Notes from my visit to the regional training authority, which equips the public metalwork colleges. It will put out a tender for six-axis robot arms on floor stands, about 300 a year. Students will load machines with them and hold parts against polishing belts. Offers are scored on service as well as price, so this is a middle-priced product.

- **Load and reach:** 10 kg, with its centre on the flange's axis up to 50 mm beyond the face, and 1,460 mm from the waist's axis to the flange. Strength is judged with 300 N at the flange.
- **Work:** pick with the flange facing down, 500 mm ahead of the waist's axis and 150 mm above the floor. Pass over the top and reach 1,000 mm behind that axis. Waist at least 150° either way.
- **Pace:** 130°/s or more at waist, shoulder and elbow. Repeatability ±0.1 mm.
- **Safety:** every joint holds its load when the power fails. If the control fails, waist, shoulder and elbow must still be stopped, and only cheap parts may suffer.
- **Place:** bolted to concrete, within 950 mm square. No more than 270 kg with the stand, for the colleges' hoists. Indoors, with grinding dust and wet wiping.
- **Service:** college technicians want to change any motor with hand tools and leave the joint's gearing in place.
- **Connections:** the control cabinet is a separate job. It takes 220 V and may draw 4 kW. Its cables end in rectangular plugs of sizes 16 B and 6 B, and there is a round M20 service plug. Two 6 mm air lines must reach the tool. Tools fit ISO 9409-1-50-4-M6.

We are machine builders. We can harden gears but can't grind their teeth afterwards, and we have no furnace for light alloys.

---

## What the load asks of each joint

I number the axes J1 to J6 from waist to flange. The links are 150 mm from waist to shoulder, 600 mm to the elbow, then 540 mm along and 80 mm up to the wrist centre, and 170 mm to the flange. Stretched out: 150 + 600 + 546 + 170 = 1,466 mm.

Estimated masses are 28 kg for the upper arm, 19.8 for the elbow, 10.8 for the forearm and 8.4 for the wrist. With the arm level:

- J2: 9.81 × (28 × 0.30 + 19.8 × 0.70 + 10.8 × 1.00 + 8.4 × 1.20 + 10 × 1.366) = 557 N m
- J3: 9.81 × (19.8 × 0.10 + 10.8 × 0.40 + 8.4 × 0.60 + 10 × 0.766) = 186 N m
- J5, and J4 with the wrist bent square: 98 N × 0.22 m + 6.5 N m for the wrist itself = 28 N m

In normal work the stand sees most when J2 brakes the upright arm at its 1,500 N m peak. With about 55 kg m² that is 27 rad/s², or 1.55 kN at the shoulder. The arm and its load weigh 755 N and stand 150 mm ahead, so the foot takes 1,500 + 1,550 × 0.45 + 755 × 0.15 = 2,310 N m.

## Where the motors go

| Choice | Taken | Alternative, and why it loses |
|---|---|---|
| Elbow drive | Motor and reducer on the elbow's axis | At the shoulder, with a parallel rod. This saves 10.4 × 9.81 × 0.6 = 61 N m at J2. But the brief's two end positions need at least 118° at the elbow. That leaves 31° to the rod's in-line positions, so its force at both ends is 1.9 times as high, and its pivots stand in the grinding dust |
| Waist drive | Motor beside the axis, spur gears, hollow reducer | Motor on the axis. The harness must then go round the 136 mm radius rim and pay out 712 mm for 300° |
| Wrist bend drive | Motor lying in the forearm, 1:1 belt | Motor straight behind the reducer. Its 112 mm length puts that side 72 mm further out than the present cover |

## Torque, speed and holding

| Axis | Needed, N m | Motor × ratio × efficiency, N m | Reducer rating, N m | Brake × ratio, N m |
|---|---|---|---|---|
| J1 | acceleration only | 4 × 120.7 × 0.85 = 410 | 490 | 966 |
| J2 | 557 | 6 × 121 × 0.85 = 617 | 600 | 1,210 |
| J3 | 186 | 2.4 × 101 × 0.85 = 206 | 290 | 323 |
| J4 | 28 | 1.27 × 90.9 × 0.7 = 81 | 76 | 136 |
| J5 | 28 | 0.64 × 80 × 0.7 = 36 | 34 | 120 |
| J6 | friction and acceleration | 0.64 × 50 × 0.7 = 22 | 39 | 75 |

J1 turns about 70 kg m² at full reach. Its 1,200 N m peak gives 17 rad/s², so it is at 163°/s in about 0.2 s. J1 to J3 have cycloidal reducers and J4 to J6 lighter strain wave units, all with their own main bearings.

## Iron up to the elbow, aluminium beyond

J2 has 43 N m to spare, which is only 4 kg at 1.1 m. So the housings from the elbow outward are aluminium. The upper arm stays in ductile iron, because its weight acts on a short lever and its stiffness counts over 600 mm. Some 49 kg hangs about 135 mm to its side and twists it with 65 N m. It is therefore a closed box with 7 mm walls, cored through two 70 mm holes.

The forearm tube is 106 mm outside and 86 mm inside. At 300 N it sees 143 N m on 66,000 mm³, or 2 MPa. Stiffness and room for cables and screws set its size.

| Pieces | Material | Process |
|---|---|---|
| Base | cast iron | sand cast, milled |
| Turret, upper arm | ductile iron | cored sand castings, milled |
| Elbow housing, forearm fork, wrist barrel | aluminium A356, T6 | cored sand castings, treated by the foundry, milled |
| Covers | aluminium A356 | cast, rims milled |
| Forearm tube, motor adapter | aluminium 6061-T6 | turned, milled |
| Gears and pinions | 16MnCr5 | turned, hobbed, case-hardened |
| Stop posts | 42CrMo4 | turned from quenched and tempered bar |
| Cable tubes, trunnion, tool flange | steel C45 | turned |
| Stand, small plates, bracket | mild steel S235 | laser cut or sawn; stand welded, bracket bent |
| Gaskets | NBR or foam | die cut |

At 300 a year patterns pay, and machining is kept to seats and pads. Castings carry about 1.5° of draft and need feeding at their heavy bosses.

## Gears that can't be ground

The waist pair has 21 and 78 teeth of module 2 at 99 mm centres. Hardening distorts the teeth, so each gear is cut 0.1 mm thin, which gives 0.20 mm of backlash. At the flange that is 0.20 / 78 / 32.5 × 1,466 = 0.12 mm of lost motion, more than half of the ±0.1 mm band. Tolerances, the pilots' play and run-out can widen the centres by 0.23 mm. The backlash is then 0.20 + 0.23 × 2 × tan 20° = 0.37 mm and the lost motion 0.21 mm, the whole band. Programs should approach precise points from one side. Each pair's reducer seat and motor pilot carry position tolerances that hold the centres within 0.06 mm.

## Stops that bend first

Steel posts with rubber buffers stop J1 at 169° either way, J2 5° past its range, and J3 2° past its lower end and 3° past its upper. The elbow posts stand in aluminium, so each has a 17 mm waist that yields first: 17³/6 × 745 MPa = 610 N m, or 21 kN at 29 mm. Drive peak and weight push with about (615 + 186) / 0.057 = 14 kN. The waist's skin yields from 12 kN, so this can leave a slight bend. A bent post is unscrewed and replaced.

## Leads through turning joints

The harness rises through a tube of 47 mm bore in the waist, climbs the arm in a conduit and passes the roll axis in a tube of 27 mm bore. Leads rated for 360° of twist a metre lie free for 650 mm at J1, 450 mm at J4 and 430 mm at J5. That gives 254, 333 and 256° a metre. Grommets and screwed ties take the pull off the plugs. Both air hoses end at swivelling elbows on the forearm.

Motors, reducers, belt, bearing, seals, connectors and air fittings are bought.

## Stand

A 700 mm plate, 19 mm thick, stands on four short legs whose shoes reach 825 mm across. The floor takes 2,450 N m over 0.68 m, or 3.6 kN on the six anchors of one side. A 30 mm plate would add 42 kg and use up the mass limit.

## Building and servicing

1. Weld and anchor the stand. Fit waist reducer, gear and cable tube to the turret, then the base, and bolt and dowel this unit down.
2. Add the J1 motor, the J2 reducer and motor, then the upper arm.
3. Build the elbow on the bench and bolt it on.
4. Join forearm tube and fork, and screw them to the J4 unit through a 77 mm opening between the cheeks, which is then capped.
5. Fit wrist and J5 drive, pull the harness, tension the belt and close the covers.

J1 to J3 and the J4 gears have grease inlets and drains. J5 and J6 are greased for life. The brakes sit in the motors, so J2 and J3 are laid on their stops before their motors come out: J2 at its forward end with the forearm level, J3 at its lower end with the upper arm upright. With everyone clear of the arm, the joint's brake is lifted through the service plug, and it sinks the last 5° or 2° onto its buffer. There J2 presses with 557 / 0.082 = 6.8 kN and J3 with at most 186 / 0.093 = 2.0 kN, while their posts bend at about 45 and 21 kN. If the motor can't drive the joint there or the brake won't lift, a sling from the college's hoist holds the arm instead, straight up round the forearm tube. By the elbow it couldn't hold J2 with the upper arm upright, since it would pull in line with the axis. So the other of the two joints first brings the forearm as near level as it goes, and for J2 on the side to which the upper arm leans. With the forearm level the sling takes 186 / 0.26 = 720 N for J3, and for J2 from as much with the upper arm upright to 557 / 0.86 = 650 N with it level. Before the motor of J4 or J5 comes out, the flange is turned straight down, so that wrist and tool hang below both axes.

## Check against the brief

| Target | Verdict |
|---|---|
| 10 kg at 1,460 mm | Reach met: 1,466 mm. Torque not shown: J2 works at 557 of 600 N m and J3 at 186 of 206, which leaves under a tenth on estimated masses. The links' masses must be worked out from the drawn pieces, and castings lightened if they come out too high |
| 300 N at the flange | Met in the drives for short pushes only, since it takes more than their rated torque: J5 sees 58 N m of its 74 peak, J3 326 of 615, J2 818 of 1,500. Castings to be tested. Polishing is a lasting push, for which J3 has only 20 / 0.72 = 28 N left with the full load at full reach; the buyer must say how hard parts are pressed, and at what reach |
| Low pick, 500 mm ahead | Met: J3 57° down of 65°, J2 60° forward of 100° |
| 1,000 mm behind | Met: 1,130 mm, flange outward |
| Waist 150° | Met: 165° |
| 130°/s | Met: 163, 149 and 223°/s |
| ±0.1 mm | To be tested, with points approached from one side, since the waist gears alone can lose 0.21 mm |
| Holding without power | Met: see the brake column |
| Stops, cheap damage | To be tested; a sharp inside corner at the elbow's stop is the place to watch. It needs a radius, and its stress at 21 kN has to be worked out first. J4 and J6 have no stops, so a control fault can tear the leads at J4 and the air hoses at J6. The brief asks for stops only at waist, shoulder and elbow, and arms of this size commonly have none at J4 or J6, so torn leads and hoses are replaced. Whether the colleges agree to that is still to be asked; if not, both joints need stops. At J5 the wrist barrel strikes the fork 3° past its 110°, before the leads tear; what that does to the two castings has to be tried |
| 950 mm square | Met: 825 mm |
| 270 kg | Not shown: 229 kg planned; summing the links gives about 245 kg. That is an estimate with 25 kg to spare, and the lid, hoses and holder come on top, so all pieces must be summed from the model |
| Dust and wiping | Gaskets and seals fitted; to be tested |
| Any motor, gearing in place | Missed at J6, whose motor comes out with its reducer; met at the other five, where only the pinion comes out too, or at J5 the pulley and the motor plate. The wrist barrel needs a screwed lid behind J6's motor, which then draws back with just its adapter and wave generator; the lid's seal and mass have to be worked out |
| 220 V, 4 kW | To be tested: the motors add up to 4.55 kW, so the cabinet must limit the sum |
| Plugs, tool face | Plugs met: 16 B, 6 B and round M20. Tool face missed in part. The flange is 100 mm across to reach its screws, and a plain face of that size would leave tools only its recess to centre in. So it has the standard's 63 mm as a step, 8 mm high, inside the screw heads. But these end 2 mm below the face, and a tool's collar can go only that far over the step. The heads must be sunk 6 mm into the lower face, in 11 mm pockets and with M6 × 20 screws, which leaves 7 mm of steel under them |
| Air lines to the tool | Missed in part: both end on the forearm, and loose hoses must go on round the wrist. Two fitting hoses and a holder on the wrist barrel must come with the arm; their slack has to be tried over all turns of J5 and J6, and may cost J6 some range |
| Middle price | Not costed; drives, castings and machining still have to be priced |

The first iron castings should be sectioned at the base's foot corners and the turret's drum, which may freeze late.

The model that follows has neither the lid behind J6's motor, nor the tool's hoses with their holder, nor the pockets for the tool flange's screw heads, nor the radius at the elbow's stop. All four must be in before the tender.

design.py (build123d, millimetres) builds the pieces and their assembly, and ends with product, the parts list, where each made piece names the folder of its shop programs. Its other words: bodies: what moves as one, the first standing still; joins: how the copies of a body hold; joints: a tree, each at 0 in the pose drawn; couples: gears, screws, belts and cables; cables: drawn only; order: each copy with the way it comes from, and how far; show: about six seconds of the product at work; stands: false if it is held, hung or bolted down; mounted: what a wall, door or bench holds; yearly: how many are made in a year; spec: the ratings, loads, sizes and flows of such a product; drives: what moves each axis; tools: tool points with their payload; tolerances: datums, sizes and fits that matter, by piece. Part 1 of 5:

FILE: design.py
"""Six-axis floor robot, 10 kg payload, 1,460 mm to the flange.

Each casting is built in the frame of its link: the arm points to -x, the open motors lie toward -y, the upper arm toward +y.
"""
import math
from functools import cache
from typing import NamedTuple

from build123d import *


UP, DOWN = (Align.CENTER, Align.CENTER, Align.MIN), (Align.CENTER, Align.CENTER, Align.MAX)
CUT = Mode.SUBTRACT
NEAR, FAR, REAR, FRONT, ABOVE, BELOW = (0, -1, 0), (0, 1, 0), (1, 0, 0), (-1, 0, 0), (0, 0, 1), (0, 0, -1)

# ---------------------------------------------------------------- standard sizes
PITCH = {3: 0.5, 4: 0.7, 5: 0.8, 6: 1, 8: 1.25, 10: 1.5, 12: 1.75, 16: 2}
TAP_DRILL = {3: 2.5, 4: 3.3, 5: 4.2, 6: 5, 8: 6.8, 10: 8.5, 12: 10.2, 16: 14}
CLEARANCE = {3: 3.4, 4: 4.5, 5: 5.5, 6: 6.6, 8: 9, 10: 11, 12: 13.5, 16: 17.5}
HEAD = {3: 5.5, 4: 7, 5: 8.5, 6: 10, 8: 13, 10: 16, 12: 18, 16: 24}  # ISO 4762
HEX_KEY = {3: 2.5, 4: 3, 5: 4, 6: 5, 8: 6, 10: 8, 12: 10, 16: 14}
SPOT_FACE = {4: 8.5, 5: 10, 6: 12, 8: 15, 10: 18, 12: 20, 16: 26}
DOWEL_LEAD, DOWEL_OVER = {5: 0.8, 8: 1.6}, 0.01  # ISO 8734; m6 lies this much over size
DOWEL_TIGHT, DOWEL_EASY = -0.02, 0.02  # reamers for the hole that keeps a dowel, and for the one that slides over it
KEYS = {14: (5, 2, 2.3), 19: (6, 2.5, 2.8)}  # DIN 6885 by shaft: width, height over the shaft, depth in the hub
FIT = 0.04  # a pilot is this much under its H7 seat
PRESS = 0.02  # a bearing's ring is this much tight
LEAD, SEAL_LEAD = 0.5, 1  # lead-in chamfers: of any seat, and of one that an O-ring enters
DRAFT = 1.5
GASKET, GASKET_T = 1, 1.2  # squeezed, and as cut
SPOT_DEPTH = 1.5
PLUG_M, PLUG_L = (8, 1), 8
ZERO_SLOT = (5, 3, 22)  # width, depth and run; a gauge plate enters the two slots of a joint at its zero
TIE_W, TIE_T, TIE_HEAD, TIE_EYE, TIE_EYE_T = 4.8, 1.3, (5.6, 10.6, 8), 5.3, 1.9  # cable tie with a screw eye


class Screws(NamedTuple):
    """A group of cap screws: the places where their heads bear, thread, length, the thickness that they clamp, and the pitch if it is fine."""
    places: list
    m: int
    length: float
    grip: float = 0
    fine: float = 0

    def on(self, frame):
        return self._replace(places=[frame * place for place in self.places])

    @property
    def mouths(self):
        return [place * Pos(0, 0, -self.grip) for place in self.places]

    @property
    def pitch(self):
        return self.fine or PITCH[self.m]

    @property
    def tap_drill(self):
        return self.m - self.fine if self.fine else TAP_DRILL[self.m]

    @property
    def depth(self):
        return math.ceil(self.length - self.grip + 2 * self.pitch)


class Motor(NamedTuple):
    """An AC servo: its face on z = 0, its shaft toward +z, its leads toward +x."""
    side: float
    pilot: float
    pcd: float
    m: int
    lug: float
    shaft: float
    shaft_l: float
    body: float
    brake: float
    cap: float

    @property
    def length(self):
        return self.body + self.brake + self.cap

    def screws(self, length):
        return Screws(toward(BELOW, ring(self.pcd, 4, -self.lug, 45)), self.m, length, self.lug)


class Reducer(NamedTuple):
    """A reducer: its flange from z = 0 up, its pilot below, its nose and output above."""
    od: float
    flange: float
    pilot: float
    depth: float
    nose: float
    nose_z: float
    out: float
    out_z: float
    hub: float
    bore: float = 0


class Gear(NamedTuple):
    """Its teeth are cut thinner by so many modules, for backlash; negative for a hub that takes a gear."""
    module: float
    teeth: int
    thinner: float = 0.05

    @property
    def tip(self):
        return self.module * (self.teeth + 2)


def polar(r, angle):
    return r * math.cos(math.radians(angle)), r * math.sin(math.radians(angle))


def ring(pcd, count, z, start=0):
    return [(*polar(pcd / 2, start + 360 * k / count), z) for k in range(count)]


def grid(xs, ys, zs):
    return [(x, y, z) for x in xs for y in ys for z in zs]


def toward(way, points):
    return [Plane(point, z_dir=way).location for point in points]


def frame(origin, z_dir, x_dir):
    return Plane(origin, x_dir, z_dir).location


def ports(places):
    """Grease ports, for taper plugs DIN 906 M8 x 1."""
    return Screws(places, PLUG_M[0], PLUG_L + 1, fine=PLUG_M[1])


def side(y):
    """The plane at y on which a sketch is drawn in x and z; its normal is -y."""
    return Plane.XZ.offset(-y)


def tie_loop(bundle):
    """The middle of a cable tie's loop, from the mouth of its screw hole; the bundle runs along y."""
    return bundle / 2 + TIE_HEAD[0] + TIE_EYE, 0, (bundle + TIE_T + TIE_HEAD[2]) / 2


TIE_SCREW = Screws([Pos(0, 0, TIE_EYE_T)], 5, 10, TIE_EYE_T)

# ---------------------------------------------------------------- axes
SHOULDER_X, SHOULDER_Z = -150, 450
ARM_L = 600
ROLL_Z, FOREARM_L = 80, 540
WRIST_L = 170
LEAN, DROOP = 4, 11

# ---------------------------------------------------------------- end stops
# A run-in at full speed and reach crushes the buffer and then bends the post, at 1330 N m, before its thread or boss gives; the post is then replaced.
# J1 (285 J) stops with 32 kN in 9 mm, and J2 (180 J) with 45 kN in 8 mm.
POST_D, POST_L, POST_COLLAR, POST_RELIEF, POST_RECESS, POST_HEX = 22, 54, (30, 3), (17.7, 3), (16, 4), 12
POST_STUD = Screws([Location()], 20, 18, fine=1.5)
SLEEVE_D, SLEEVE_Z = 30, POST_COLLAR[1] + 1
SLEEVE_BORE, SLEEVE_L = POST_D - 1, POST_L - SLEEVE_Z - 1  # stretched onto the post
ARM_SLEEVE_D = 40  # on the posts of J2 and J3
# The posts of J3 stand deep in sockets in the aluminium elbow, and have a waist that gives first: the arm meets it 29 mm higher, and it bends at 610 N m, or 21 kN.
# That is more than the 13.5 kN of the drive's peak and the forearm's weight on the shorter lever (57 mm; 93 against folding), and presses the socket with 190 MPa.
# A run-in at full speed (90 J) crushes the buffer by 6 mm and bends the post by 3; the post is then replaced.
ELBOW_POST_L, ELBOW_POST_PILOT, ELBOW_POST_WAIST, ELBOW_POST_RELIEF = 66, (30, 26), (17, 9, 3), (21.7, 3)  # pilot: diameter and length; waist: diameter, end and root radius
ELBOW_POST_STUD, ELBOW_SLEEVE_Z = Screws([Pos(0, 0, -ELBOW_POST_PILOT[1])], 24, 16, fine=1.5), ELBOW_POST_L - SLEEVE_L - 1

# ---------------------------------------------------------------- bought drives
MOTOR_1200 = Motor(110, 95, 130, 8, 12, 19, 35, 112, 36, 26)
MOTOR_1800 = Motor(110, 95, 130, 8, 12, 19, 35, 146, 34, 26)
MOTOR_750 = Motor(80, 70, 90, 6, 8, 19, 35, 88, 34, 23)
MOTOR_400 = Motor(60, 50, 70, 5, 7, 14, 30, 76, 32, 20)
MOTOR_200 = Motor(60, 50, 70, 5, 7, 14, 30, 60, 32, 20)
MOTOR_SPIGOT = 3
OUTLET, OUTLET_SOCKET = (12, 20, 22), 4  # the two plugs of a small motor: high, wide, long; the height of their socket
POWER_PLUG, SIGNAL_PLUG = (30, 122), (25, 112)  # angled plugs: diameter, elbow from the motor's axis
PLUG_TAIL = 42

J1 = Reducer(220, 51, 182, 14, 182, 52, 168, 68, 80, 58)
J2 = Reducer(208, 24, 176, 30, 176, 31, 140, 39, 44, 20)
J3 = Reducer(168, 24, 138, 30, 138, 36, 110, 47, 44, 20)
J4 = Reducer(130, 33, 102, 26, 102, 37, 88, 42, 56, 36)
J5 = Reducer(100, 9, 76, 27, 76, 20, 62, 24, 24)
J6 = Reducer(126, 20, 96, 8, 103, 35, 88, 39, 32)
O_RING, O_RING_Z, O_RING_GROOVE = 2.5, -5, (3.4, 2)  # cord, place on the pilots, groove's width and depth
THIN_RING, THIN_RING_ROOM = 1.5, 1.2  # O-rings at the pilots of the J1 and J4 motors and of the J6 adapter: cord, and the height of its room

# ---------------------------------------------------------------- stand
STAND_W, STAND_T = 700, 19.05
LEG_W, LEG_WALL, LEG_R, LEG_H, LEG_AT = 63.5, 4.76, 7, 57, 306
SHOE_W, SHOE_T, SHOE_AT = 145, 12.7, 340
ANCHORS, ANCHOR_M = [(45, 45), (45, -40), (-40, 45)], 12  # on the shoe, outward positive
STAND_H = SHOE_T + LEG_H + STAND_T

# ---------------------------------------------------------------- base
FOOT_W, FOOT_T, FOOT_R, FOOT_SEAT, FOOT_PAD_W = 300, 16, 16, 21, 52
FOOT_PAD = FOOT_SEAT + SPOT_DEPTH
FOOT_BOLT_AT, FOOT_PIN_AT, FOOT_PIN_D, FOOT_PIN_L = 125, 138, 8, 40
FOOT_RELIEF = (165, 3)  # under each edge, between the corners: length and height
CONE = [(137, FOOT_T), (123, 95), (116, 174)]  # radius, height
BASE_H, BASE_WALL, BASE_DECK, BASE_HOLE = CONE[-1][1], 9, 150, 90
BOX_X, BOX_W, BOX_Z0, BOX_Z1, BOX_CORNER = 203, 176, 14, 151, 20
PANEL_T = 4.76
POST_X, POST_Z = 160, 149.5
POST_BOSS_Z, POST_RIB_T = 124, 30  # under the box's roof
FOOT_SCREWS = Screws(toward(ABOVE, grid((-FOOT_BOLT_AT, FOOT_BOLT_AT), (-FOOT_BOLT_AT, FOOT_BOLT_AT), [FOOT_SEAT])), 16, 40, FOOT_SEAT)
JACKING_HOLES = Screws(toward(ABOVE, ring(130, 6, BASE_H - 4)), 8, BASE_H - 4 - BASE_DECK)  # push the reducer out of its register
FOOT_PINS = toward(ABOVE, grid((-FOOT_PIN_AT, FOOT_PIN_AT), (-FOOT_PIN_AT, FOOT_PIN_AT), [FOOT_PAD]))
FOOT_DOWELS = FOOT_PINS[1::2]  # the far corners are pinned to the stand
BASE_ZERO = frame((0, 106, BASE_H), ABOVE, FAR)
DRAIN_R, DRAIN_RING, DRAIN_DEPTH, DRAIN_LENGTH = 65, 10, 14, 52  # J1's old grease leaves under the reducer, through its carrier and the base's deck
DRAIN_AT, BASE_PLUG = Pos(0, DRAIN_R, BASE_H - 4), ports(toward(FAR, [(0, DRAIN_R + DRAIN_LENGTH, 160)]))
WAIST_TIE_AT, WAIST_BUNDLE = frame((*polar(98, -45), BASE_DECK - 8), BELOW, (*polar(1, 120), 0)), 40
EARTH_AT, EARTH_BOSS = frame((172, -68, 50), REAR, ABOVE), (14, 18)  # inside the box
TERMINAL_T, TERMINAL_NECK, TERMINAL_BARREL, TERMINAL_SLEEVE, LOCK_WASHER = 0.8, 7.3, (4, 4.8), (4.9, 10.5), (5.3, 10, 0.6)
EARTH_SCREW = Screws([EARTH_AT * Pos(0, 0, TERMINAL_T + LOCK_WASHER[2])], 5, 8, TERMINAL_T + LOCK_WASHER[2])

# connector plate, in its own frame: x across, y up, z outward
PANEL = frame((BOX_X + GASKET, 0, (BOX_Z0 + BOX_Z1) / 2), REAR, FAR)
PANEL_W, PANEL_H = 172, 135
PANEL_SCREWS = Screws(toward(ABOVE, grid((-78, 78), (-59.5, 59.5), [PANEL_T])), 5, 16, PANEL_T + GASKET)
POWER_SOCKET, SIGNAL_SOCKET = (-46, -3, 103), (12, -20, 70)  # heavy-duty sockets 16 B and 6 B: x, y, screw pitch
SOCKET_W, SOCKET_PITCH, SOCKET_FLANGE, SOCKET_H, SOCKET_WINDOW, HOOD_H, GLAND_L = 43, 32, 4, 28, 35, 56, 24
SOCKET_SCREWS = Screws([place for x, y, l in (POWER_SOCKET, SIGNAL_SOCKET) for place in
                        toward(ABOVE, grid((x - SOCKET_PITCH / 2, x + SOCKET_PITCH / 2), (y - l / 2, y + l / 2), [PANEL_T + SOCKET_FLANGE]))], 4, 8, SOCKET_FLANGE)
ROUND_SOCKET_AT, ROUND_SOCKET_M = (26, 42), (20, 1.5)
AIR_INLETS, AIR_INLET_H = [(64, 40), (64, 6)], 18
AIR_M, AIR_HEX, AIR_THREAD_L, AIR_SHANK = (14, 1), 17, 14, 18  # push-in bulkhead fitting for 6 mm tube; its shank ends in the inner release collar
AIR_INSERT, AIR_PASSAGE = 17, 4  # depth of a tube's socket, and the bore behind it
BOARD_W, BOARD_H, BOARD_R, BOARD_T, BOARD_HOLE, STANDOFF_L = 74, 86, 3, 1.6, 3.2, 45
ENCODER_PLUGS, TRUNK_PLUG = [(x, y) for y in (-32, -22) for x in (19, 0, -19)], (4, -12)
BATTERIES, HOLDER_HOLE, HOLDER_HOLE_AT = [(0, 4), (0, 23)], 2.64, (23.24, -6)  # holders for one AA cell each
BOARD_AT = frame((17, -8, -STANDOFF_L), BELOW, FRONT)
BOARD_SCREWS = Screws(toward(ABOVE, grid((-32, 32), (-38, 38), [BOARD_T])), 3, 8, BOARD_T)
STANDOFFS = Screws([BOARD_AT * place * Pos(0, 0, -STANDOFF_L) for place in BOARD_SCREWS.mouths], 3, 4)

# ---------------------------------------------------------------- turret
WAIST_Z = 238
RIM_R, RIM_T, DRUM_R, DRUM_Z = 136, 12, 118, 305
LUG_X, LUG_Y, LUG_FAR_Y, LUG_W = 74, 124, 130, 21
STRIKER_R, STRIKER_ROOT = 19, (-108, 40)
TURRET_ZERO = frame((0, RIM_R - 12, WAIST_Z), BELOW, FAR)
CENTRE_GEAR, WAIST_PINION = Gear(2, 78), Gear(2, 21)
WAIST_CENTRES, WAIST_MOTOR_ANGLE = CENTRE_GEAR.module * (CENTRE_GEAR.teeth + WAIST_PINION.teeth) / 2, -75
PAD_X, PAD_Y = polar(WAIST_CENTRES, WAIST_MOTOR_ANGLE)
PAD_W, PAD_T, PAD_Z, BOSS_R, BOSS_Z = 120, 18, 346, 41, 248
GEAR_Z, CENTRE_GEAR_T, GEAR_RECESS, GEAR_ROOM_R, GEAR_ROOM_Z, PINION_ROOM_R, PINION_ROOM_Z = 270, 18, 3, 87, 294, 28, 263
WAIST_TUBE_D, WAIST_TUBE_BORE, WAIST_TUBE_FLANGE, WAIST_TUBE_T, WAIST_TUBE_Z = 55, 47, 84, 5, 302
WAIST_SEAL, WAIST_TUBE_SPIGOT = (55, 68, 8), 10
GROMMET_D, GROMMET_L, GROMMET_LIP, GROMMET_Z, HARNESS_Y = 60, 10, (66, 2), 314, 5  # in a collar on the turret
POWER_D, WRIST_POWER_D, ENCODER_D, HOSE_D = 8, 6.5, 5, 6
CONDUIT_LAY = [(10.4, 45 * k + 45, (WRIST_POWER_D, ENCODER_D)[k % 2]) for k in range(8)] + [(3.4, 180 * k, HOSE_D) for k in (0, 1)]  # radius, angle, diameter: eight leads round two hoses
GROMMET_HOLES = ([(x, y + HARNESS_Y, d) for r, angle, d in CONDUIT_LAY for x, y in [polar(r, 90 + angle)]]
                 + [(12, -10, POWER_D), (3.5, -13, ENCODER_D), (-12, -10, POWER_D), (-3.5, -13, ENCODER_D)])  # the last four are the leads of J1 and J2
DISC_R, DISC_Y, DISC_STEPS, SHOULDER_MOTOR_Y = 110, 66, [(104, 20), (94, 20), (77, -4)], -4
WEB_Y, WEB_T, ARCH_W, ARCH_Z = 4, 24, 88, 362
WEB = [(98, 262), (98, 388), (42, 392), (-52, 500), (-150, 450), (-150, 330), (-70, 262)]
BUTTRESS = [(-60, 290), (-24, 376), (-150, 450), (-226, 330), (-112, 272)]
EAR_R, EAR_Y, EAR_T = 122, WEB_Y + WEB_T, 18
ZERO_PIN_AT, ZERO_PIN_D = frame((SHOULDER_X, EAR_Y + EAR_T, SHOULDER_Z + EAR_R), FAR, REAR), 8
SHOULDER_STOP_Y, SHOULDER_STOP_BOSS = 91, 44  # the upper arm meets the posts near their feet
SHOULDER_STOP_R, SHOULDER_STOP_ANGLES = 134, (246, -36)
SHOULDER_STOPS = [(SHOULDER_X + x, SHOULDER_STOP_Y, SHOULDER_Z + z) for x, z in (polar(SHOULDER_STOP_R, angle) for angle in SHOULDER_STOP_ANGLES)]
WAIST_PLUG, SHOULDER_PLUG = (PAD_X, PAD_Y - BOSS_R - 3, 287), (SHOULDER_X, SHOULDER_MOTOR_Y, SHOULDER_Z + 68)
GREASE_WAY = 34
INPUT_SEAL, INPUT_SEAL_Z = (32, 45, 7), 7  # from the motor's face
BRACKET_X, BRACKET_Y, BRACKET_Z, BRACKET_W, BRACKET_T, BRACKET_FOOT, BRACKET_REACH = 78, 31, 345, 54, 4.76, (-32, 14), 34
FITTING_X = 10  # clear of the rear stop

J1_AT = frame((0, 0, WAIST_Z), BELOW, REAR)
J2_AT = frame((SHOULDER_X, DISC_Y, SHOULDER_Z), FAR, ABOVE)
MOTOR_1_AT = frame((PAD_X, PAD_Y, PAD_Z), BELOW, REAR)
MOTOR_2_AT = frame((SHOULDER_X, SHOULDER_MOTOR_Y, SHOULDER_Z), FAR, BELOW)
J1_CASE_SCREWS = Screws(toward(ABOVE, ring(204, 16, J1.flange, 11.25)), 8, 65, J1.flange)
J1_OUTPUT_SCREWS = Screws(toward(ABOVE, ring(130, 12, J1.out_z + 18, 15)), 10, 35, 18)
WAIST_TUBE_SCREWS = Screws(toward(ABOVE, ring(72, 4, J1.out_z + WAIST_TUBE_T)), 5, 12, WAIST_TUBE_T)
CENTRE_GEAR_SCREWS = Screws(toward(ABOVE, ring(69, 6, CENTRE_GEAR_T)), 5, 25, CENTRE_GEAR_T - GEAR_RECESS)
J2_CASE_SCREWS = Screws(toward(ABOVE, ring(192, 16, J2.flange, 11.25)), 8, 40, J2.flange)
J2_OUTPUT_SCREWS = Screws(toward(ABOVE, [(*polar(r, group + a), J2.out_z + 18) for group in (0, 120, 240) for r, a in ((57, -21), (57, 0), (57, 21), (36, 0))]), 10, 35, 18)
BIG_MOTOR_SCREWS = MOTOR_1200.screws(25)
LUG_HOLES = Screws(toward(NEAR, grid((-LUG_X, LUG_X), [-LUG_Y], [WAIST_Z + LUG_W / 2])) + toward(FAR, grid((-LUG_X, LUG_X), [LUG_FAR_Y], [WAIST_Z + LUG_W / 2])), 10, 13)
BRACKET_SCREWS = Screws(toward(FAR, grid([BRACKET_X], [BRACKET_Y + BRACKET_T], (BRACKET_Z - 13, BRACKET_Z + 13))), 6, 12, BRACKET_T)

# input pinions of J1 to J3: the hub's end on z = 0
INPUT_PINION, PINION_HUB, PINION_HUB_L, PINION_BORE_L, PINION_RELIEF, PINION_NECK, PINION_FACE, PINION_L = Gear(1.25, 17), 32, 33, 30, (26, 5), 17, 12, 62
WAIST_PINION_FACE, WAIST_PINION_L = 20, 75
PINION_SCREW = Screws([Pos(0, 0, PINION_L)], 6, 45, PINION_L - PINION_BORE_L)
WAIST_PINION_SCREW = Screws([Pos(0, 0, WAIST_PINION_L - 8)], 6, 50, WAIST_PINION_L - 8 - PINION_BORE_L)
SHAFT_KEY, SHAFT_THREADS = (9, 19), {14: (5, 12), 19: (6, 16)}  # the key from the motor's face, and its length; the thread in each shaft's end
PINION_AT = Pos(0, 0, MOTOR_750.shaft_l - PINION_BORE_L)

# ---------------------------------------------------------------- upper arm
ARM_R0, ARM_R1, ARM_Y, ARM_EDGE, ARM_BEVEL, ARM_WALL = 86, 74, 109, 25, 28, 7
ARM_BOSS_Y, ARM_BOSS_R, ARM_END_Y, ARM_DISH_Y, ARM_RIM, ARM_STEP = 101, (80, 66), (150, 145), 131, 9, (520, 3)
CORE_HOLES, CORE_HOLE_D = (196, 412), 70
SUMP_D, SUMP_Y, SUMP_RING = 24, ARM_Y - 0.5, 36  # behind each hub's grease drain, and the O-ring round it
ARM_ZERO_LEAN, ARM_ZERO_DEPTH = 36, 14  # a pin through the turret's ear enters this hole when the arm leans back so far
ARM_ZERO_PIN_AT = frame((-EAR_R * math.sin(math.radians(ARM_ZERO_LEAN)), ARM_Y, EAR_R * math.cos(math.radians(ARM_ZERO_LEAN))), NEAR, REAR)
ARM_ZERO = frame((4.5 - ARM_R1, ARM_Y - ARM_STEP[1], ARM_L), NEAR, FRONT)
ARM_PLUGS = ports(toward(FAR, grid([0], [ARM_DISH_Y], (0, ARM_L))))
CLAMP_Z, CLAMP_Y, CLAMP_PITCH, CLAMP_T, CLAMP_AXIS = (270, 370), 167, 56, 6, 21
J2_ON_ARM = frame((0, DISC_Y, 0), FAR, ABOVE)
CLAMP_SCREWS = Screws(toward(FAR, grid((-CLAMP_PITCH / 2, CLAMP_PITCH / 2), [CLAMP_Y + CLAMP_T], CLAMP_Z)), 6, 16, CLAMP_T)
CONDUIT_D, FITTING_W, FITTING_T, FITTING_L, FITTING_BORE = 34, 52, 4, 30, 35
FITTING_AT = frame((FITTING_X, BRACKET_Y + BRACKET_REACH, BRACKET_Z), FAR, REAR)
FITTING_SCREWS = Screws(toward(ABOVE, grid((-20, 20), (-20, 20), [FITTING_T])), 4, 10, FITTING_T)

# ---------------------------------------------------------------- elbow
ELBOW_Y, BARREL_R, BARREL_Y, ELBOW_WALL, ELBOW_MOTOR_Y = 58, 88, -80, 6, -12
NOSE_ANGLE, NOSE = 152, [(71, 44), (140, 19)]  # along the nose, half width
CAP_R, CAP_SHOULDER, CAP_L, CAP_END_R, CAP_END_NOSE, CAP_WALL, CAP_SCREW_R, COVER_SEAT = 84, 65, 88, 57, [(51, 26), (117, 9)], 4, 72, 8
# The cover's three screws pull it down on three lands, which hold it level; its soft gasket then lies a third squeezed all round, out to the nose.
CAP_LAND, CAP_GASKET_T = 11, 1.5  # closed-cell nitrile foam, as cut
HEAD_X, HEAD_W, HEAD_Z, HEAD_CHAMFER, HEAD_CHIN = -160, 120, 194, 20, [(-160, 10), (-46, -69)]
ROLL_X, ROLL_BOSS_R, ROLL_MOTOR_X, ROLL_WALL = -184, 65.5, -110, 12
ROLL_GEAR, ROLL_PINION = Gear(1, 80, 0.08), Gear(1, 44, 0.08)
ROLL_MOTOR_Z = ROLL_Z + ROLL_GEAR.module * (ROLL_GEAR.teeth + ROLL_PINION.teeth) / 2
ROLL_INPUT_X, ROLL_GEAR_T, ROLL_GEAR_RECESS, ROLL_PINION_FACE, ROLL_PINION_L, ROLL_PINION_HUB, ROLL_PINION_SET = -148, 12, 2, 14, 36, 28, 11
ROLL_TUBE_D, ROLL_TUBE_BORE, ROLL_TUBE_FLANGE, ROLL_TUBE_T, ROLL_TUBE_L = 32, 27, 52, 4, 126
BUSH_BORE, BUSH_L, BUSH_FLANGE = 24, 10, (30.5, 2)  # in the roll tube's mouth; it passes the tube's seal
HATCH_Z, HATCH_RIM, HATCH_L, SILL_Z, SILL_L = 93, 13, 27, 92, 24  # under the hatch a sill blends into the barrel
TOP_BOSS_Z = 204
TOP_BOSSES = grid((-102, -44), (-42, 42), [TOP_BOSS_Z])
SIDE_PAD, SIDE_PAD_Y, SIDE_PAD_PITCH = (-96, 117), 64, 26
CONDUIT_PORT = (-84, SIDE_PAD_Y, 106)
PORT_LIP, PORT_LAY = (42, GROMMET_LIP[1]), 184.5  # the port's grommet: its lip, shut in under the fitting, and the angle at which the leads arrive
PORT_HOLES = [(*polar(r, PORT_LAY - angle), d) for r, angle, d in CONDUIT_LAY]
ELBOW_STOP_Y, STOP_ROOT_Y = 88, 33  # the top of the stops' lugs, and how far they reach into the housing
ELBOW_STOPS = [(x, ELBOW_STOP_Y, z) for x, z in (polar(132, 156.5), polar(110, 103))]  # against folding, and against falling over backward
FOLD_LUG, FOLD_RIB, FOLD_ROOT = 58, (7, -5, 110), (35, 58)  # on the bulkhead: diameter; half width and ends of its rib; diameters of its root
BACK_LUG = [(ELBOW_Y - 2, [(-55, 60), (-30, 60), (-1, 94), (-1, 143), (-55, 143)]), (ELBOW_STOP_Y, [(-54, 61), (-36, 61), (-2, 101), (-2, 134), (-54, 134)])]  # on hub and hatch frame: its foot and its top
BACK_ROOT_X, BACK_ROOT = (-58, -4), [(55, 46), (55, 156), (STOP_ROOT_Y, 122), (STOP_ROOT_Y, 111), (4, 82), (4, 46)]  # y and z of its root, which passes the roll motor and spreads over the hub
ELBOW_ZERO_PAD, PAD_D = (-96, SIDE_PAD_Y, 0), 18
ELBOW_ZERO, ROLL_BOSS_ZERO = frame((-J3.od / 2, SIDE_PAD_Y, 0), FAR, FRONT), frame((ROLL_X + 12, ROLL_BOSS_R, ROLL_Z), FAR, FRONT)
ROLL_PLUGS = ports(toward(FAR, grid([-139], [SIDE_PAD_Y], (160, 14))))  # inlet and drain of the roll gears' room
ELBOW_PLUG_AT, TIE_HOLE_AT = (82, 27, -13), (-7, -HEAD_W / 2, 119)

J3_AT = frame((0, ELBOW_Y, 0), FAR, ABOVE)
J3_ON_ARM = frame((0, ELBOW_Y, ARM_L), FAR, ABOVE)
J4_AT = frame((ROLL_X, 0, ROLL_Z), FRONT, ABOVE)
NOSE_WAY = (polar(1, NOSE_ANGLE)[0], 0, polar(1, NOSE_ANGLE)[1])
MOTOR_3_AT = frame((0, ELBOW_MOTOR_Y, 0), FAR, NOSE_WAY)
MOTOR_4_AT = frame((ROLL_MOTOR_X, 0, ROLL_MOTOR_Z), FRONT, BELOW)
CAP_AT = frame((0, BARREL_Y - GASKET, 0), NEAR, NOSE_WAY)
HATCH_AT = frame((GASKET, 0, 0), REAR, FAR)
J3_CASE_SCREWS = Screws(toward(ABOVE, ring(154, 16, J3.flange, 11.25)), 6, 35, J3.flange)
J3_OUTPUT_SCREWS = Screws(toward(ABOVE, [(*polar(43, group + a), J3.out_z + 18) for group in (90, 270) for a in (-30, 0, 30)]), 12, 35, 18)
J4_CASE_SCREWS = Screws(toward(ABOVE, ring(117, 16, J4.flange, 11.25)), 5, 45, J4.flange)
MOTOR_3_SCREWS, MOTOR_4_SCREWS = MOTOR_750.screws(20), MOTOR_400.screws(16)
ROLL_GEAR_SCREWS = Screws(toward(ABOVE, ring(46, 6, ROLL_GEAR_T)), 4, 16, ROLL_GEAR_T - ROLL_GEAR_RECESS)
CAP_SCREWS = Screws(toward(ABOVE, ring(2 * CAP_SCREW_R, 4, COVER_SEAT)[1:]), 6, 20, COVER_SEAT + GASKET)
HATCH_SCREWS = Screws(toward(ABOVE, grid((-53, 53), (104, 170), [COVER_SEAT])), 5, 16, COVER_SEAT + GASKET)
TOP_HOLES = Screws(toward(ABOVE, TOP_BOSSES), 6, 7)
SIDE_HOLES = Screws(toward(NEAR, grid((SIDE_PAD[0] - SIDE_PAD_PITCH / 2, SIDE_PAD[0] + SIDE_PAD_PITCH / 2), [-SIDE_PAD_Y], [SIDE_PAD[1]])), 6, 6)
TIE_HOLE = Screws(toward(NEAR, [TIE_HOLE_AT]), 5, 5)  # for a clip on the tool's hoses
PORT_AT = frame(CONDUIT_PORT, FAR, REAR)

# ---------------------------------------------------------------- forearm, from the wrist centre
NECK_X, NECK_R, NECK_PILOT, NECK_BORE = 244, 68, 94, 86
SPOOL_R, SPOOL_FLANGE_T, SPOOL_FOOT_R, SPOOL_FOOT_T, SPOOL_FLOOR, SPOOL_RECESS, SPOOL_SPIGOT = 53, 7, 57, 11, 8, 3, 4
SPOOL_BLEND = 2.5  # the foot stays inside the fork's screws, so that a driver passes it
SPOOL_L = FOREARM_L + ROLL_X - J4.out_z - NECK_X
CHEEK_R, CHEEK_L, NEAR_RIM_Y, FAR_RIM_Y, FORK_GAP, FORK_WALL, CHEEK_RIM = 66, 150, -135, 102, 69, 6, 13
NECK = [(140, 97, 60), (190, 87, 63), (218, 72, 65), (234, NECK_R, NECK_R)]  # x, half width, half height
BEND_SEAT_Y, BEND_MOTOR_Y, LEDGE_X, LEDGE_T, WINDOW = -79, -108, 98, 14, (153, 86, 66)
BEARING, BEARING_Y, BEARING_WALL_Y, BEARING_SHOULDER = (75, 95, 10), 73, 83, 89  # 6815
BEARING_SEAT, BEARING_FLOAT = BEARING[1] + 0.03, 0.5  # the outer ring slides to its place, so that it doesn't fight the reducer's bearing
PULLEY_TEETH, BELT_PITCH, BELT_W, PULLEY_Y, PULLEY_HUB, PULLEY_FACE = 24, 5, 9, -117, 8, 11  # HTD 5M
BELT_TEETH = PULLEY_TEETH + 2 * CHEEK_L // BELT_PITCH
MOTOR_PLATE_T, MOTOR_PLATE_R, MOTOR_PLATE_X = 6.35, 49, -48
SLOT_WASHER = (5.3, 15, 2)  # DIN 7349, bridges a slot of the motor plate: bore, outside, thickness
BELT_SLACK, BELT_TAKE_UP = 8, 2.5  # the plate's travel either way; 7 inward lets the belt pass over a pulley's flange
ACCESS_X, ACCESS_BOSS, ACCESS_D, ACCESS_CORED, END_CAP = 88, (90, 14), 77, 72, (80, 10)  # a capped opening between the cheeks, for the driver of the J4 output screws
ACCESS_AT = frame((ACCESS_X, 0, 0), FRONT, ABOVE)
FOREARM_TIE_AT, FOREARM_BUNDLE = frame((76, BEARING_WALL_Y, 0), FAR, REAR), 22
SPOOL_ZERO, FORK_ZERO = frame((0, SPOOL_FOOT_R - 7, -SPOOL_RECESS), BELOW, FAR), frame((-CHEEK_R, FORK_GAP + 11, 0), FRONT, NEAR)
NECK_PCD, NECK_PIN, NECK_PIN_L = 123, 5, 16  # the dowel clocks the fork on the tube
COVER_H, COVER_LIP, COVER_R, COVER_WALL, COVER_SCREW_R, SIDE_SEAT, SCALLOP_D = 19, 5, (62, 52), 4, 58.5, 6, 17
AIR_PAD_X, AIR_PAD_Z, AIR_PLATE, AIR_WINDOW, AIR_OUTLETS, AIR_ELBOW_H = 134, 70, (44, 64), (22, 42), [(0, -12), (0, 12)], 22

J4_ON_FOREARM = frame((FOREARM_L + ROLL_X, 0, 0), FRONT, ABOVE)
SPOOL_AT = J4_ON_FOREARM * Pos(0, 0, J4.out_z)
J5_AT = frame((0, BEND_SEAT_Y - J5.flange, 0), FAR, REAR)
MOTOR_5_AT = frame((CHEEK_L, BEND_MOTOR_Y, 0), NEAR, REAR)
COVERS_AT = [frame((0, NEAR_RIM_Y - GASKET, 0), NEAR, REAR), frame((0, FAR_RIM_Y + GASKET, 0), FAR, REAR)]
AIR_PAD_AT = Pos(AIR_PAD_X, 0, AIR_PAD_Z)
AIR_GASKET, AIR_GASKET_T = 2, 3  # closed-cell foam, since the pad stays as cast: squeezed, and as cut
AIR_PLATE_AT = AIR_PAD_AT * Pos(0, 0, AIR_GASKET)
J4_OUTPUT_SCREWS = Screws(toward(ABOVE, ring(68, 12, SPOOL_FLOOR, 15)), 5, 16, SPOOL_FLOOR)
ROLL_TUBE_SCREWS = Screws(toward(ABOVE, ring(42, 4, SPOOL_FLOOR + ROLL_TUBE_T)), 4, 10, ROLL_TUBE_T)
NECK_SCREWS = Screws(toward(BELOW, ring(NECK_PCD, 16, SPOOL_L - SPOOL_FLANGE_T, 11.25)), 5, 16, SPOOL_FLANGE_T)
NECK_PIN_AT = frame((0, NECK_PCD / 2, SPOOL_L - SPOOL_FLANGE_T), BELOW, REAR)
NECK_PIN_HOLE, NECK_PIN_DEPTH = SPOOL_AT * NECK_PIN_AT * Pos(0, 0, -SPOOL_FLANGE_T), NECK_PIN_L - SPOOL_FLANGE_T + 2
J5_CASE_SCREWS = Screws(toward(BELOW, ring(89, 12, 0, 15)), 4, 16, J5.flange)
J5_OUTPUT_SCREWS = Screws(toward(ABOVE, ring(44, 8, J5.out_z + 12)), 5, 20, 12)
MOTOR_5_SCREWS = MOTOR_200.screws(12)
MOTOR_PLATE_SCREWS = Screws(toward(ABOVE, grid((-36, 4), (-40, 40), [MOTOR_PLATE_T + SLOT_WASHER[2]])), 5, 20, MOTOR_PLATE_T + SLOT_WASHER[2])
COVER_SCREWS = Screws(toward(ABOVE, grid((24, CHEEK_L - 24), (-COVER_SCREW_R, COVER_SCREW_R), [SIDE_SEAT]) + grid((-COVER_SCREW_R, CHEEK_L + COVER_SCREW_R), [0], [SIDE_SEAT])), 5, 16, SIDE_SEAT + GASKET)
AIR_PLATE_SCREWS = Screws(toward(ABOVE, grid((-16, 16), (-26, 26), [PANEL_T])), 4, 12, PANEL_T + AIR_GASKET)

# ---------------------------------------------------------------- wrist
WRIST_R, WRIST_Z, WRIST_TOP, WRIST_ROUND, WRIST_WALL, WRIST_FLANGE = 63, -110, 60, 53, 6, 20
WRIST_Y, WRIST_BOSS_R, WRIST_INSIDE_Y, WRIST_PORT = 66, 43, 50, 56
TRUNNION_BORE, TRUNNION_COLLAR, TRUNNION_L, TRUNNION_SPIGOT = 42, (80, 3), 20, 5
ADAPTER_D, ADAPTER_T, ADAPTER_SPIGOT = 92, 14, (60, 3)
WAVE_HUB = (-17, MOTOR_200.shaft_l - J6.depth - ADAPTER_T, 12)  # J6's wave generator: its rear end, the floor that the shaft's end is screwed against, its front
WAVE_SCREW = Screws([Pos(0, 0, WAVE_HUB[2])], 5, 12, WAVE_HUB[2] - WAVE_HUB[1])  # set with thread lock; the key carries the torque
WRIST_TIE_AT, WRIST_BUNDLE = Pos(*polar(33, 210), TRUNNION_L) * Rot(0, 0, 60), 12  # on the trunnion
TOOL_D, TOOL_RECESS = 100, 3
TOOL_T = WRIST_L + WRIST_Z - J6.out_z
TOOL_STEP, TOOL_SEAT = 63, TOOL_T - 8  # the standard's outside diameter, and the lower face round it, where the flange's own screws bear
TOOL_PCD, TOOL_PILOT, TOOL_PILOT_DEPTH, TOOL_PIN, TOOL_PIN_DEPTH = 50, 31.5, 6, 6, 8  # ISO 9409-1-50-4-M6
BARREL_ZERO, TOOL_ZERO = frame((0, WRIST_R, WRIST_Z + 12), FAR, BELOW), Pos(TOOL_D / 2 - 6, 0, TOOL_SEAT)

J6_AT = frame((0, 0, WRIST_Z), BELOW, FAR)
ADAPTER_AT = J6_AT * Pos(0, 0, -J6.depth - ADAPTER_T)
TRUNNION_AT = frame((0, WRIST_Y, 0), FAR, REAR)
J6_CASE_SCREWS = Screws(toward(ABOVE, ring(114, 16, J6.flange, 11.25)), 5, 30, J6.flange)
TOOL_SCREWS = Screws(toward(ABOVE, ring(74, 8, TOOL_SEAT, 22.5)), 6, 25, TOOL_SEAT)
TOOL_HOLES = Screws(toward(ABOVE, ring(TOOL_PCD, 4, TOOL_T, 45)), 6, 9)
TRUNNION_SCREWS = Screws(toward(ABOVE, ring(66, 6, TRUNNION_L)), 4, 30, TRUNNION_L)
ADAPTER_SCREWS = Screws(toward(BELOW, ring(80, 4, 0)), 5, 20, ADAPTER_T)
MOTOR_6_SCREWS = MOTOR_200.screws(16)


# ---------------------------------------------------------------- features
def outline(points, plane=Plane.XY, r=0):
    with BuildSketch(plane) as sketch:
        Polygon(*points, align=None)
        if r:
            fillet(sketch.vertices(), r)
    return sketch.sketch


def turn(points, at=Location(), mode=Mode.ADD):
    """Revolves (radius, z) points about the z axis of a frame."""
    revolve(outline(points, Plane(at * Plane.XZ.location)), Axis(at.position, Plane(at).z_dir), mode=mode)


def drill(places, d, depth):
    with Locations(*places):
        Cylinder(d / 2, depth, align=DOWN, mode=CUT)


def seat(place, d, depth, lead=LEAD):
    """A bored seat with its lead-in."""
    turn([(0, 1), (d / 2 + lead, 1), (d / 2 + lead, 0), (d / 2, -lead), (d / 2, -depth), (0, -depth)], place, CUT)


def groove(place, r0, r1, z0, z1):
    turn([(r0, z0), (r1, z0), (r1, z1), (r0, z1)], place, CUT)


def clear(screws):
    drill(screws.places, CLEARANCE[screws.m], screws.grip)


def sink(screws, height):
    with Locations(*screws.places):
        Cylinder(SPOT_FACE[screws.m] / 2, height, align=UP, mode=CUT)


def tap(screws, through=0):
    drill(screws.mouths, screws.m, through or screws.depth)
    if not through:
        drill(screws.mouths, screws.tap_drill, screws.depth + 2 * screws.pitch)


def boss(places, d, height, draft=3):
    """Cast bosses that end at the places and widen toward their roots."""
    with Locations(*places):
        Cone(d / 2 + height * math.tan(math.radians(draft)), d / 2, height, align=DOWN)


def zero_slot(place):
    """Its round end lies at the place, and it runs out along x."""
    width, depth, run = ZERO_SLOT
    with BuildSketch(Plane(place).offset(-depth)) as slot:
        SlotCenterPoint((run / 2, 0), (run, 0), width)
    extrude(slot.sketch, 2 * depth, mode=CUT)


def keyway(shaft, z, length, mode=CUT):
    width, over, depth = KEYS[shaft]
    reach = shaft / 2 + (depth if mode == CUT else over)
    with Locations((reach / 2, 0, z)):
        Box(reach, width, length, align=UP, mode=mode)


def teeth(gear, z=0):
    """Involute teeth of 20 degrees, one of them on +x."""
    m, thinner, pressure = gear.module, gear.thinner, math.radians(20)
    pitch = m * gear.teeth / 2
    base, root, tip = pitch * math.cos(pressure), pitch - (1.25 if thinner > 0 else 1.05) * m, pitch + (1 if thinner > 0 else 1.2) * m

    def half(r):
        a = math.acos(min(base / r, 1))
        return math.degrees((math.pi / 2 - thinner) * m / (2 * pitch) + math.tan(pressure) - pressure - math.tan(a) + a)

    low = max(base, root + 0.3 * m)
    flank = [(r, half(r)) for r in (low, (low + tip) / 2, tip)]
    foot = (root, min(half(low) + math.degrees(0.25 * m / root), 170 / gear.teeth))
    edges = []
    for k in range(gear.teeth):
        mid, step = 360 * k / gear.teeth, 360 / gear.teeth
        rise, fall = ([polar(r, mid + way * a) for r, a in (foot, *flank)] for way in (-1, 1))
        edges += [Edge.make_line(*rise[:2]), Edge.make_three_point_arc(*rise[1:]), Edge.make_three_point_arc(rise[3], polar(tip, mid), fall[3]),
                  Edge.make_three_point_arc(*fall[:0:-1]), Edge.make_line(fall[1], fall[0]), Edge.make_line(fall[0], polar(root, mid + step - foot[1]))]
    return Pos(0, 0, z) * Face(Wire(edges))


def stadium(r, plane=Plane.XY):
    """The outline of a cheek of the forearm."""
    with BuildSketch(plane) as sketch:
        with Locations((CHEEK_L / 2, 0)):
            SlotCenterToCenter(CHEEK_L, 2 * r)
    return sketch.sketch


# ---------------------------------------------------------------- base
def box_section(inset, x):
    """The connector box across x; its sides lean in for draft."""
    low, high = BOX_W / 2 - inset, BOX_W / 2 - 2.5 - inset
    return outline([(-low, BOX_Z0 + inset), (low, BOX_Z0 + inset), (high, BOX_Z1 - inset), (-high, BOX_Z1 - inset)], Plane.YZ.offset(x))


def box_opening():
    """The opening behind the connector plate, in the plate's frame."""
    w, h, c = PANEL_W / 2 - BASE_WALL, PANEL_H / 2 - BASE_WALL, BOX_CORNER - 4
    return [(w, h - c), (w - c, h), (c - w, h), (-w, h - c), (-w, c - h), (c - w, -h), (w - c, -h), (w, c - h)]


def cone(inset, z0, z1):
    low, mid, top = [(r - inset, z) for r, z in CONE]
    with BuildPart() as part:
        with BuildSketch(Plane.XZ) as section:
            with BuildLine():
                ThreePointArc(low, mid, top)
                Polyline(top, (0, top[1]), (0, z0), (low[0], z0), low)
            make_face()
            with Locations((0, z1)):
                Rectangle(FOOT_W, BASE_H, align=(Align.CENTER, Align.MIN), mode=CUT)
            fillet(section.vertices().group_by(Axis.Y)[-1].sort_by(Axis.X)[-1], 5)
        revolve(axis=Axis.Z)
    return part.part


@cache
def base_form():
    with BuildPart() as part:
        extrude(box_section(0, 0), BOX_X, dir=REAR)
        fillet(part.edges().filter_by(Axis.X).group_by(Axis.Z)[-1], 6)
        add(cone(0, BOX_Z0, BASE_H))
        fillet(part.edges(Select.NEW).filter_by_position(Axis.Z, FOOT_PAD, BASE_H), 10)
        with BuildSketch(Plane.XY.offset(BOX_Z0)) as foot:
            RectangleRounded(FOOT_W, FOOT_W, FOOT_R)
        extrude(foot.sketch, -BOX_Z0, taper=DRAFT)
        extrude(foot.sketch, FOOT_T - BOX_Z0)
        with BuildSketch(Plane.XY.offset(FOOT_T)):
            with GridLocations(FOOT_W - FOOT_PAD_W + 10, FOOT_W - FOOT_PAD_W + 10, 2, 2):
                RectangleRounded(FOOT_PAD_W + 10, FOOT_PAD_W + 10, 12)
            RectangleRounded(FOOT_W, FOOT_W, FOOT_R, mode=Mode.INTERSECT)
        extrude(amount=FOOT_PAD - FOOT_T, taper=DRAFT)
        r = CONE[0][0]
        turn([(r - 6, FOOT_T), (r + 4, FOOT_T), (r + 1, FOOT_T + 1.5), (r - 1.5, FOOT_T + 5), (r - 6, FOOT_T + 12)])  # blend into the foot
        with BuildSketch():  # the foot stands on its corners and on a ring, which keeps the base closed
            with PolarLocations(FOOT_W / 2, 4):
                Rectangle(FOOT_W / 3, FOOT_RELIEF[0])
            Circle(r + 1, mode=CUT)
        extrude(amount=FOOT_RELIEF[1], taper=20, mode=CUT)
    return part.part

@cache
def base_core():
    with BuildPart() as part:
        add(cone(BASE_WALL, 0, BASE_DECK))
        extrude(box_section(BASE_WALL, 0), BOX_X - 18, dir=REAR)
        extrude(outline(box_opening(), Plane(PANEL).offset(-GASKET), 6), 20, dir=FRONT)
        with Locations((POST_X, 0, POST_BOSS_Z)):
            Cone(21, 24, BOX_Z1 - POST_BOSS_Z, align=UP, mode=CUT)
        rib = [(-BOX_W / 2, BOX_Z1 - 2), (-20, POST_BOSS_Z + 1), (20, POST_BOSS_Z + 1), (BOX_W / 2, BOX_Z1 - 2)]  # takes the post's moment to the side walls
        extrude(outline(rib, Plane.YZ.offset(POST_X)), POST_RIB_T / 2, both=True, mode=CUT)
        with Locations(WAIST_TIE_AT):
            Cone(13, 11, 10, align=DOWN, mode=CUT)
        d, length = EARTH_BOSS
        with Locations(EARTH_AT):  # earth boss, on a rib from the side wall
            Cylinder(d / 2, length, align=DOWN, mode=CUT)
        with Locations(EARTH_AT * Pos(0, d / 2, -3)):
            Box(d - 4, d, length - 4, align=DOWN, mode=CUT)
        Cylinder(BASE_HOLE / 2, BASE_H, align=UP)
    return part.part


def make_base():
    with BuildPart() as part:
        add(base_form())
        add(base_core(), mode=CUT)
        seat(Pos(0, 0, BASE_H), J1.out, BASE_H - WAIST_Z + J1.out_z)
        clear(J1_OUTPUT_SCREWS.on(J1_AT))
        sink(J1_OUTPUT_SCREWS.on(J1_AT), 10)
        tap(JACKING_HOLES, JACKING_HOLES.length)
        clear(FOOT_SCREWS)
        sink(FOOT_SCREWS, SPOT_DEPTH)
        drill(FOOT_PINS, FOOT_PIN_D + DOWEL_EASY, FOOT_PAD)
        drill([Pos(POST_X, 0, BOX_Z1)], SLEEVE_D + 2, BOX_Z1 - POST_Z)
        tap(POST_STUD.on(Pos(POST_X, 0, POST_Z)), POST_Z - POST_BOSS_Z)
        drill([DRAIN_AT], DRAIN_RING + 2 * O_RING, O_RING_GROOVE[1])
        drill([DRAIN_AT], BASE_PLUG.tap_drill, DRAIN_DEPTH)
        tap(BASE_PLUG)
        drill(BASE_PLUG.places, BASE_PLUG.tap_drill, DRAIN_LENGTH)
        tap(TIE_SCREW.on(WAIST_TIE_AT))
        zero_slot(BASE_ZERO)
        tap(EARTH_SCREW)
        tap(PANEL_SCREWS.on(PANEL))
    return part.part


# ---------------------------------------------------------------- turret
DISC_AT = frame((SHOULDER_X, 0, SHOULDER_Z), FAR, ABOVE)
STRIKER_AT = frame((-POST_X, 0, WAIST_Z), BELOW, REAR)
WAIST_SEAL_AT = frame((0, 0, GEAR_ROOM_Z), BELOW, REAR)
TURRET_PLUGS = ports(toward(NEAR, [WAIST_PLUG, SHOULDER_PLUG]))
SHOULDER_STUDS = POST_STUD._replace(places=toward(FAR, SHOULDER_STOPS))


@cache
def turret_form():
    with BuildPart() as part:
        with BuildSketch(Plane.XZ) as drum:
            Polygon((0, WAIST_Z), (RIM_R, WAIST_Z), (RIM_R, WAIST_Z + RIM_T), (DRUM_R, WAIST_Z + RIM_T + 2), (DRUM_R, DRUM_Z), (0, DRUM_Z + 5), align=None)
            fillet([v for v in drum.vertices() if v.X > 0 and v.Y > WAIST_Z], 5)
        revolve(axis=Axis.Z)
        for x, y, _ in (place.position for place in LUG_HOLES.places):
            for back, w in ((0, LUG_W), (50, LUG_W + 2)):
                with BuildSketch(side(y - math.copysign(back, y))):
                    with Locations((x, WAIST_Z)):
                        Rectangle(w, w, align=(Align.CENTER, Align.MIN))
            loft()
        with BuildSketch(Plane.XY.offset(WAIST_Z)):  # striker lug
            with Locations((-POST_X, 0)):
                Circle(STRIKER_R)
            x, y = polar(STRIKER_R, 110)
            Polygon((x - POST_X, -y), (STRIKER_ROOT[0], -STRIKER_ROOT[1]), STRIKER_ROOT, (x - POST_X, y), align=None)
        extrude(amount=LUG_W)

        # gear boss and motor pad
        with BuildPart() as gear_boss:
            with BuildSketch(Plane.XY.offset(BOSS_Z)):
                with Locations((PAD_X, PAD_Y)):
                    Circle(BOSS_R)
                    Polygon((-BOSS_R, 0), (BOSS_R, 0), (BOSS_R + 2, PAD_W / 2), (-BOSS_R - 2, PAD_W / 2), align=None)
            extrude(amount=PAD_Z - PAD_T + 4 - BOSS_Z)
            chamfer(gear_boss.edges().group_by(Axis.Z)[0], 3)
        for y, grown in ((PAD_Y + PAD_W / 2, 1.3), (PAD_Y - PAD_W / 2, -1.3)):
            with BuildSketch(side(y)):
                with Locations((PAD_X, PAD_Z)):
                    Rectangle(PAD_W + 2 * grown, PAD_T + grown, align=(Align.CENTER, Align.MAX))
        loft()
        boss(TURRET_PLUGS.places[:1], 25, 10)

        # web, buttress and shoulder disc
        with BuildPart() as web:
            extrude(outline(WEB, side(WEB_Y), 36), WEB_T, dir=FAR)
            fillet(web.edges().filter_by(Plane.XZ), 4)
        extrude(outline(BUTTRESS, side(DISC_STEPS[0][1] + 4), 14), DISC_STEPS[0][1] + 12, dir=FAR, taper=DRAFT)
        turn([(0, DISC_Y), (DISC_R - 1, DISC_Y), (DISC_R, 26), *DISC_STEPS, (0, SHOULDER_MOTOR_Y)], DISC_AT)
        boss(toward(FAR, [(BRACKET_X, BRACKET_Y, BRACKET_Z)]), 40, 6)
        extrude(outline([(SHOULDER_X + x, SHOULDER_Z + z) for x, z in ((-17, 100), (17, 100), (7, 143), (-7, 143))], side(EAR_Y), 6), EAR_T, dir=FAR)

        # arch over the cable tube
        with BuildSketch(side(WEB_Y - 1)) as arch:
            with Locations((0, DRUM_Z + 5)):
                Rectangle(ARCH_W, ARCH_Z - DRUM_Z - 5, align=(Align.CENTER, Align.MIN))
            fillet(arch.vertices().group_by(Axis.Y)[-1], 25)
        extrude(amount=-DISC_Y, mode=CUT)
        turn([(0, DRUM_Z), (GROMMET_D / 2 + 8, DRUM_Z), (GROMMET_D / 2 + 5, GROMMET_Z), (0, GROMMET_Z)])

        # stop bosses, with their ribs from the disc
        boss(SHOULDER_STUDS.places, SHOULDER_STOP_BOSS, SHOULDER_STOP_Y - 26, DRAFT)
        with BuildSketch(side(DISC_Y + 4)):
            with Locations(*[Pos(SHOULDER_X, SHOULDER_Z) * Rot(0, 0, angle) * Pos(DISC_R + 6, 0) for angle in SHOULDER_STOP_ANGLES]):
                Rectangle(22, 36)
        extrude(amount=44, taper=-DRAFT)
    return part.part


@cache
def turret_cores():
    with BuildPart() as gears:
        turn([(0, WAIST_Z), (GEAR_ROOM_R, WAIST_Z), (GEAR_ROOM_R, GEAR_ROOM_Z - 5), (GEAR_ROOM_R - 5, GEAR_ROOM_Z), (0, GEAR_ROOM_Z)])
        with Locations((PAD_X, PAD_Y, PINION_ROOM_Z)):
            Cylinder(PINION_ROOM_R, PAD_Z - PINION_ROOM_Z, align=UP)
    with BuildPart() as shoulder:
        turn([(0, DISC_Y), (J2.pilot / 2 - 3, DISC_Y), (J2.pilot / 2 - 4, 37), (78, 37), (74, 20), (0, 18)], DISC_AT)
    return gears.part, shoulder.part


def motor_seat(motor, at, wall):
    """Pilot recess, seal seat and passage for the input pinion, from the motor's face."""
    face = at * Rot(180, 0, 0)
    seat(face, motor.pilot, MOTOR_SPIGOT + 1)
    seat(face * Pos(0, 0, -MOTOR_SPIGOT - 1), INPUT_SEAL[1], INPUT_SEAL_Z + INPUT_SEAL[2] - MOTOR_SPIGOT - 1)
    drill([face], PINION_HUB + 6, wall)


def make_turret():
    with BuildPart() as part:
        add(turret_form())
        add(turret_cores(), mode=CUT)
        seat(J1_AT, J1.pilot, J1.depth + 2, SEAL_LEAD)
        tap(J1_CASE_SCREWS.on(J1_AT))
        tap(POST_STUD.on(STRIKER_AT), LUG_W)
        zero_slot(TURRET_ZERO)
        seat(Pos(PAD_X, PAD_Y, PAD_Z), MOTOR_1200.pilot, MOTOR_SPIGOT + THIN_RING_ROOM)
        tap(BIG_MOTOR_SCREWS.on(MOTOR_1_AT), PAD_T + 2)
        seat(WAIST_SEAL_AT, *WAIST_SEAL[1:])
        drill([WAIST_SEAL_AT], GROMMET_D, GROMMET_Z - GEAR_ROOM_Z + 2)
        drill([J2_AT * Pos(0, 0, 5)], 2 * DISC_R - 1, 5)
        seat(J2_AT, J2.pilot, J2.depth + 2, SEAL_LEAD)
        tap(J2_CASE_SCREWS.on(J2_AT))
        tap(SHOULDER_STUDS)
        motor_seat(MOTOR_1800, MOTOR_2_AT, 30)
        tap(BIG_MOTOR_SCREWS.on(MOTOR_2_AT))
        tap(LUG_HOLES)
        tap(BRACKET_SCREWS)
        drill(BRACKET_SCREWS.mouths, BRACKET_SCREWS.tap_drill, BRACKET_Y - WEB_Y)
        tap(TURRET_PLUGS)
        drill(TURRET_PLUGS.places, TURRET_PLUGS.tap_drill, GREASE_WAY)
        drill([ZERO_PIN_AT], ZERO_PIN_D, EAR_T)
    return part.part


# ---------------------------------------------------------------- upper arm
def arm_outline(inset, y):
    lean = math.degrees(math.asin((ARM_R0 - ARM_R1) / ARM_L))
    (x0, z0), (x1, z1) = polar(ARM_R0 - inset, lean), polar(ARM_R1 - inset, lean)
    with BuildSketch(side(y)) as sketch:
        with BuildLine():
            ThreePointArc((-x0, z0), (0, inset - ARM_R0), (x0, z0))
            Line((x0, z0), (x1, ARM_L + z1))
            ThreePointArc((x1, ARM_L + z1), (0, ARM_L + ARM_R1 - inset), (-x1, ARM_L + z1))
            Line((-x1, ARM_L + z1), (-x0, z0))
        make_face()
    return sketch.sketch


ARM_ENDS = list(zip([frame((0, 0, z), FAR, ABOVE) for z in (0, ARM_L)], (ARM_R0, ARM_R1), ARM_BOSS_R, ARM_END_Y))


@cache
def arm_form():
    with BuildPart() as part:
        loft([arm_outline(0, ARM_Y), arm_outline(1, ARM_Y + ARM_EDGE), arm_outline(1 + ARM_BEVEL, ARM_Y + ARM_EDGE + ARM_BEVEL)], ruled=True)
        for end, r, boss_r, y in ARM_ENDS:
            turn([(0, ARM_BOSS_Y), (boss_r, ARM_BOSS_Y), (boss_r + 1, ARM_Y + 1), (r - 2, ARM_Y + 1), (r - 3, y - 3), (r - 6, y), (0, y)], end)
            inner = r - 3 - ARM_RIM
            turn([(0, ARM_DISH_Y), (inner - 5, ARM_DISH_Y), (inner - 2, ARM_DISH_Y + 3), (inner, CLAMP_Y), (0, CLAMP_Y)], end, CUT)
        with BuildSketch(side(ARM_Y)):  # step under the elbow
            add(side(ARM_Y).to_local_coords(arm_outline(0, ARM_Y)))
            with Locations((0, ARM_STEP[0])):
                Rectangle(4 * ARM_R0, 2 * ARM_L, align=(Align.CENTER, Align.MAX), mode=CUT)
        extrude(amount=ARM_STEP[1])
        for end, *_ in ARM_ENDS:
            turn([(0, ARM_BOSS_Y), (SUMP_D / 2 + 1, ARM_BOSS_Y), (SUMP_D / 2, SUMP_Y), (0, SUMP_Y)], end, CUT)
        with BuildSketch(side(CLAMP_Y)):
            with Locations(*[(0, z) for z in CLAMP_Z]):
                RectangleRounded(CLAMP_PITCH + 22, 32, 8)
        extrude(amount=8)
    return part.part
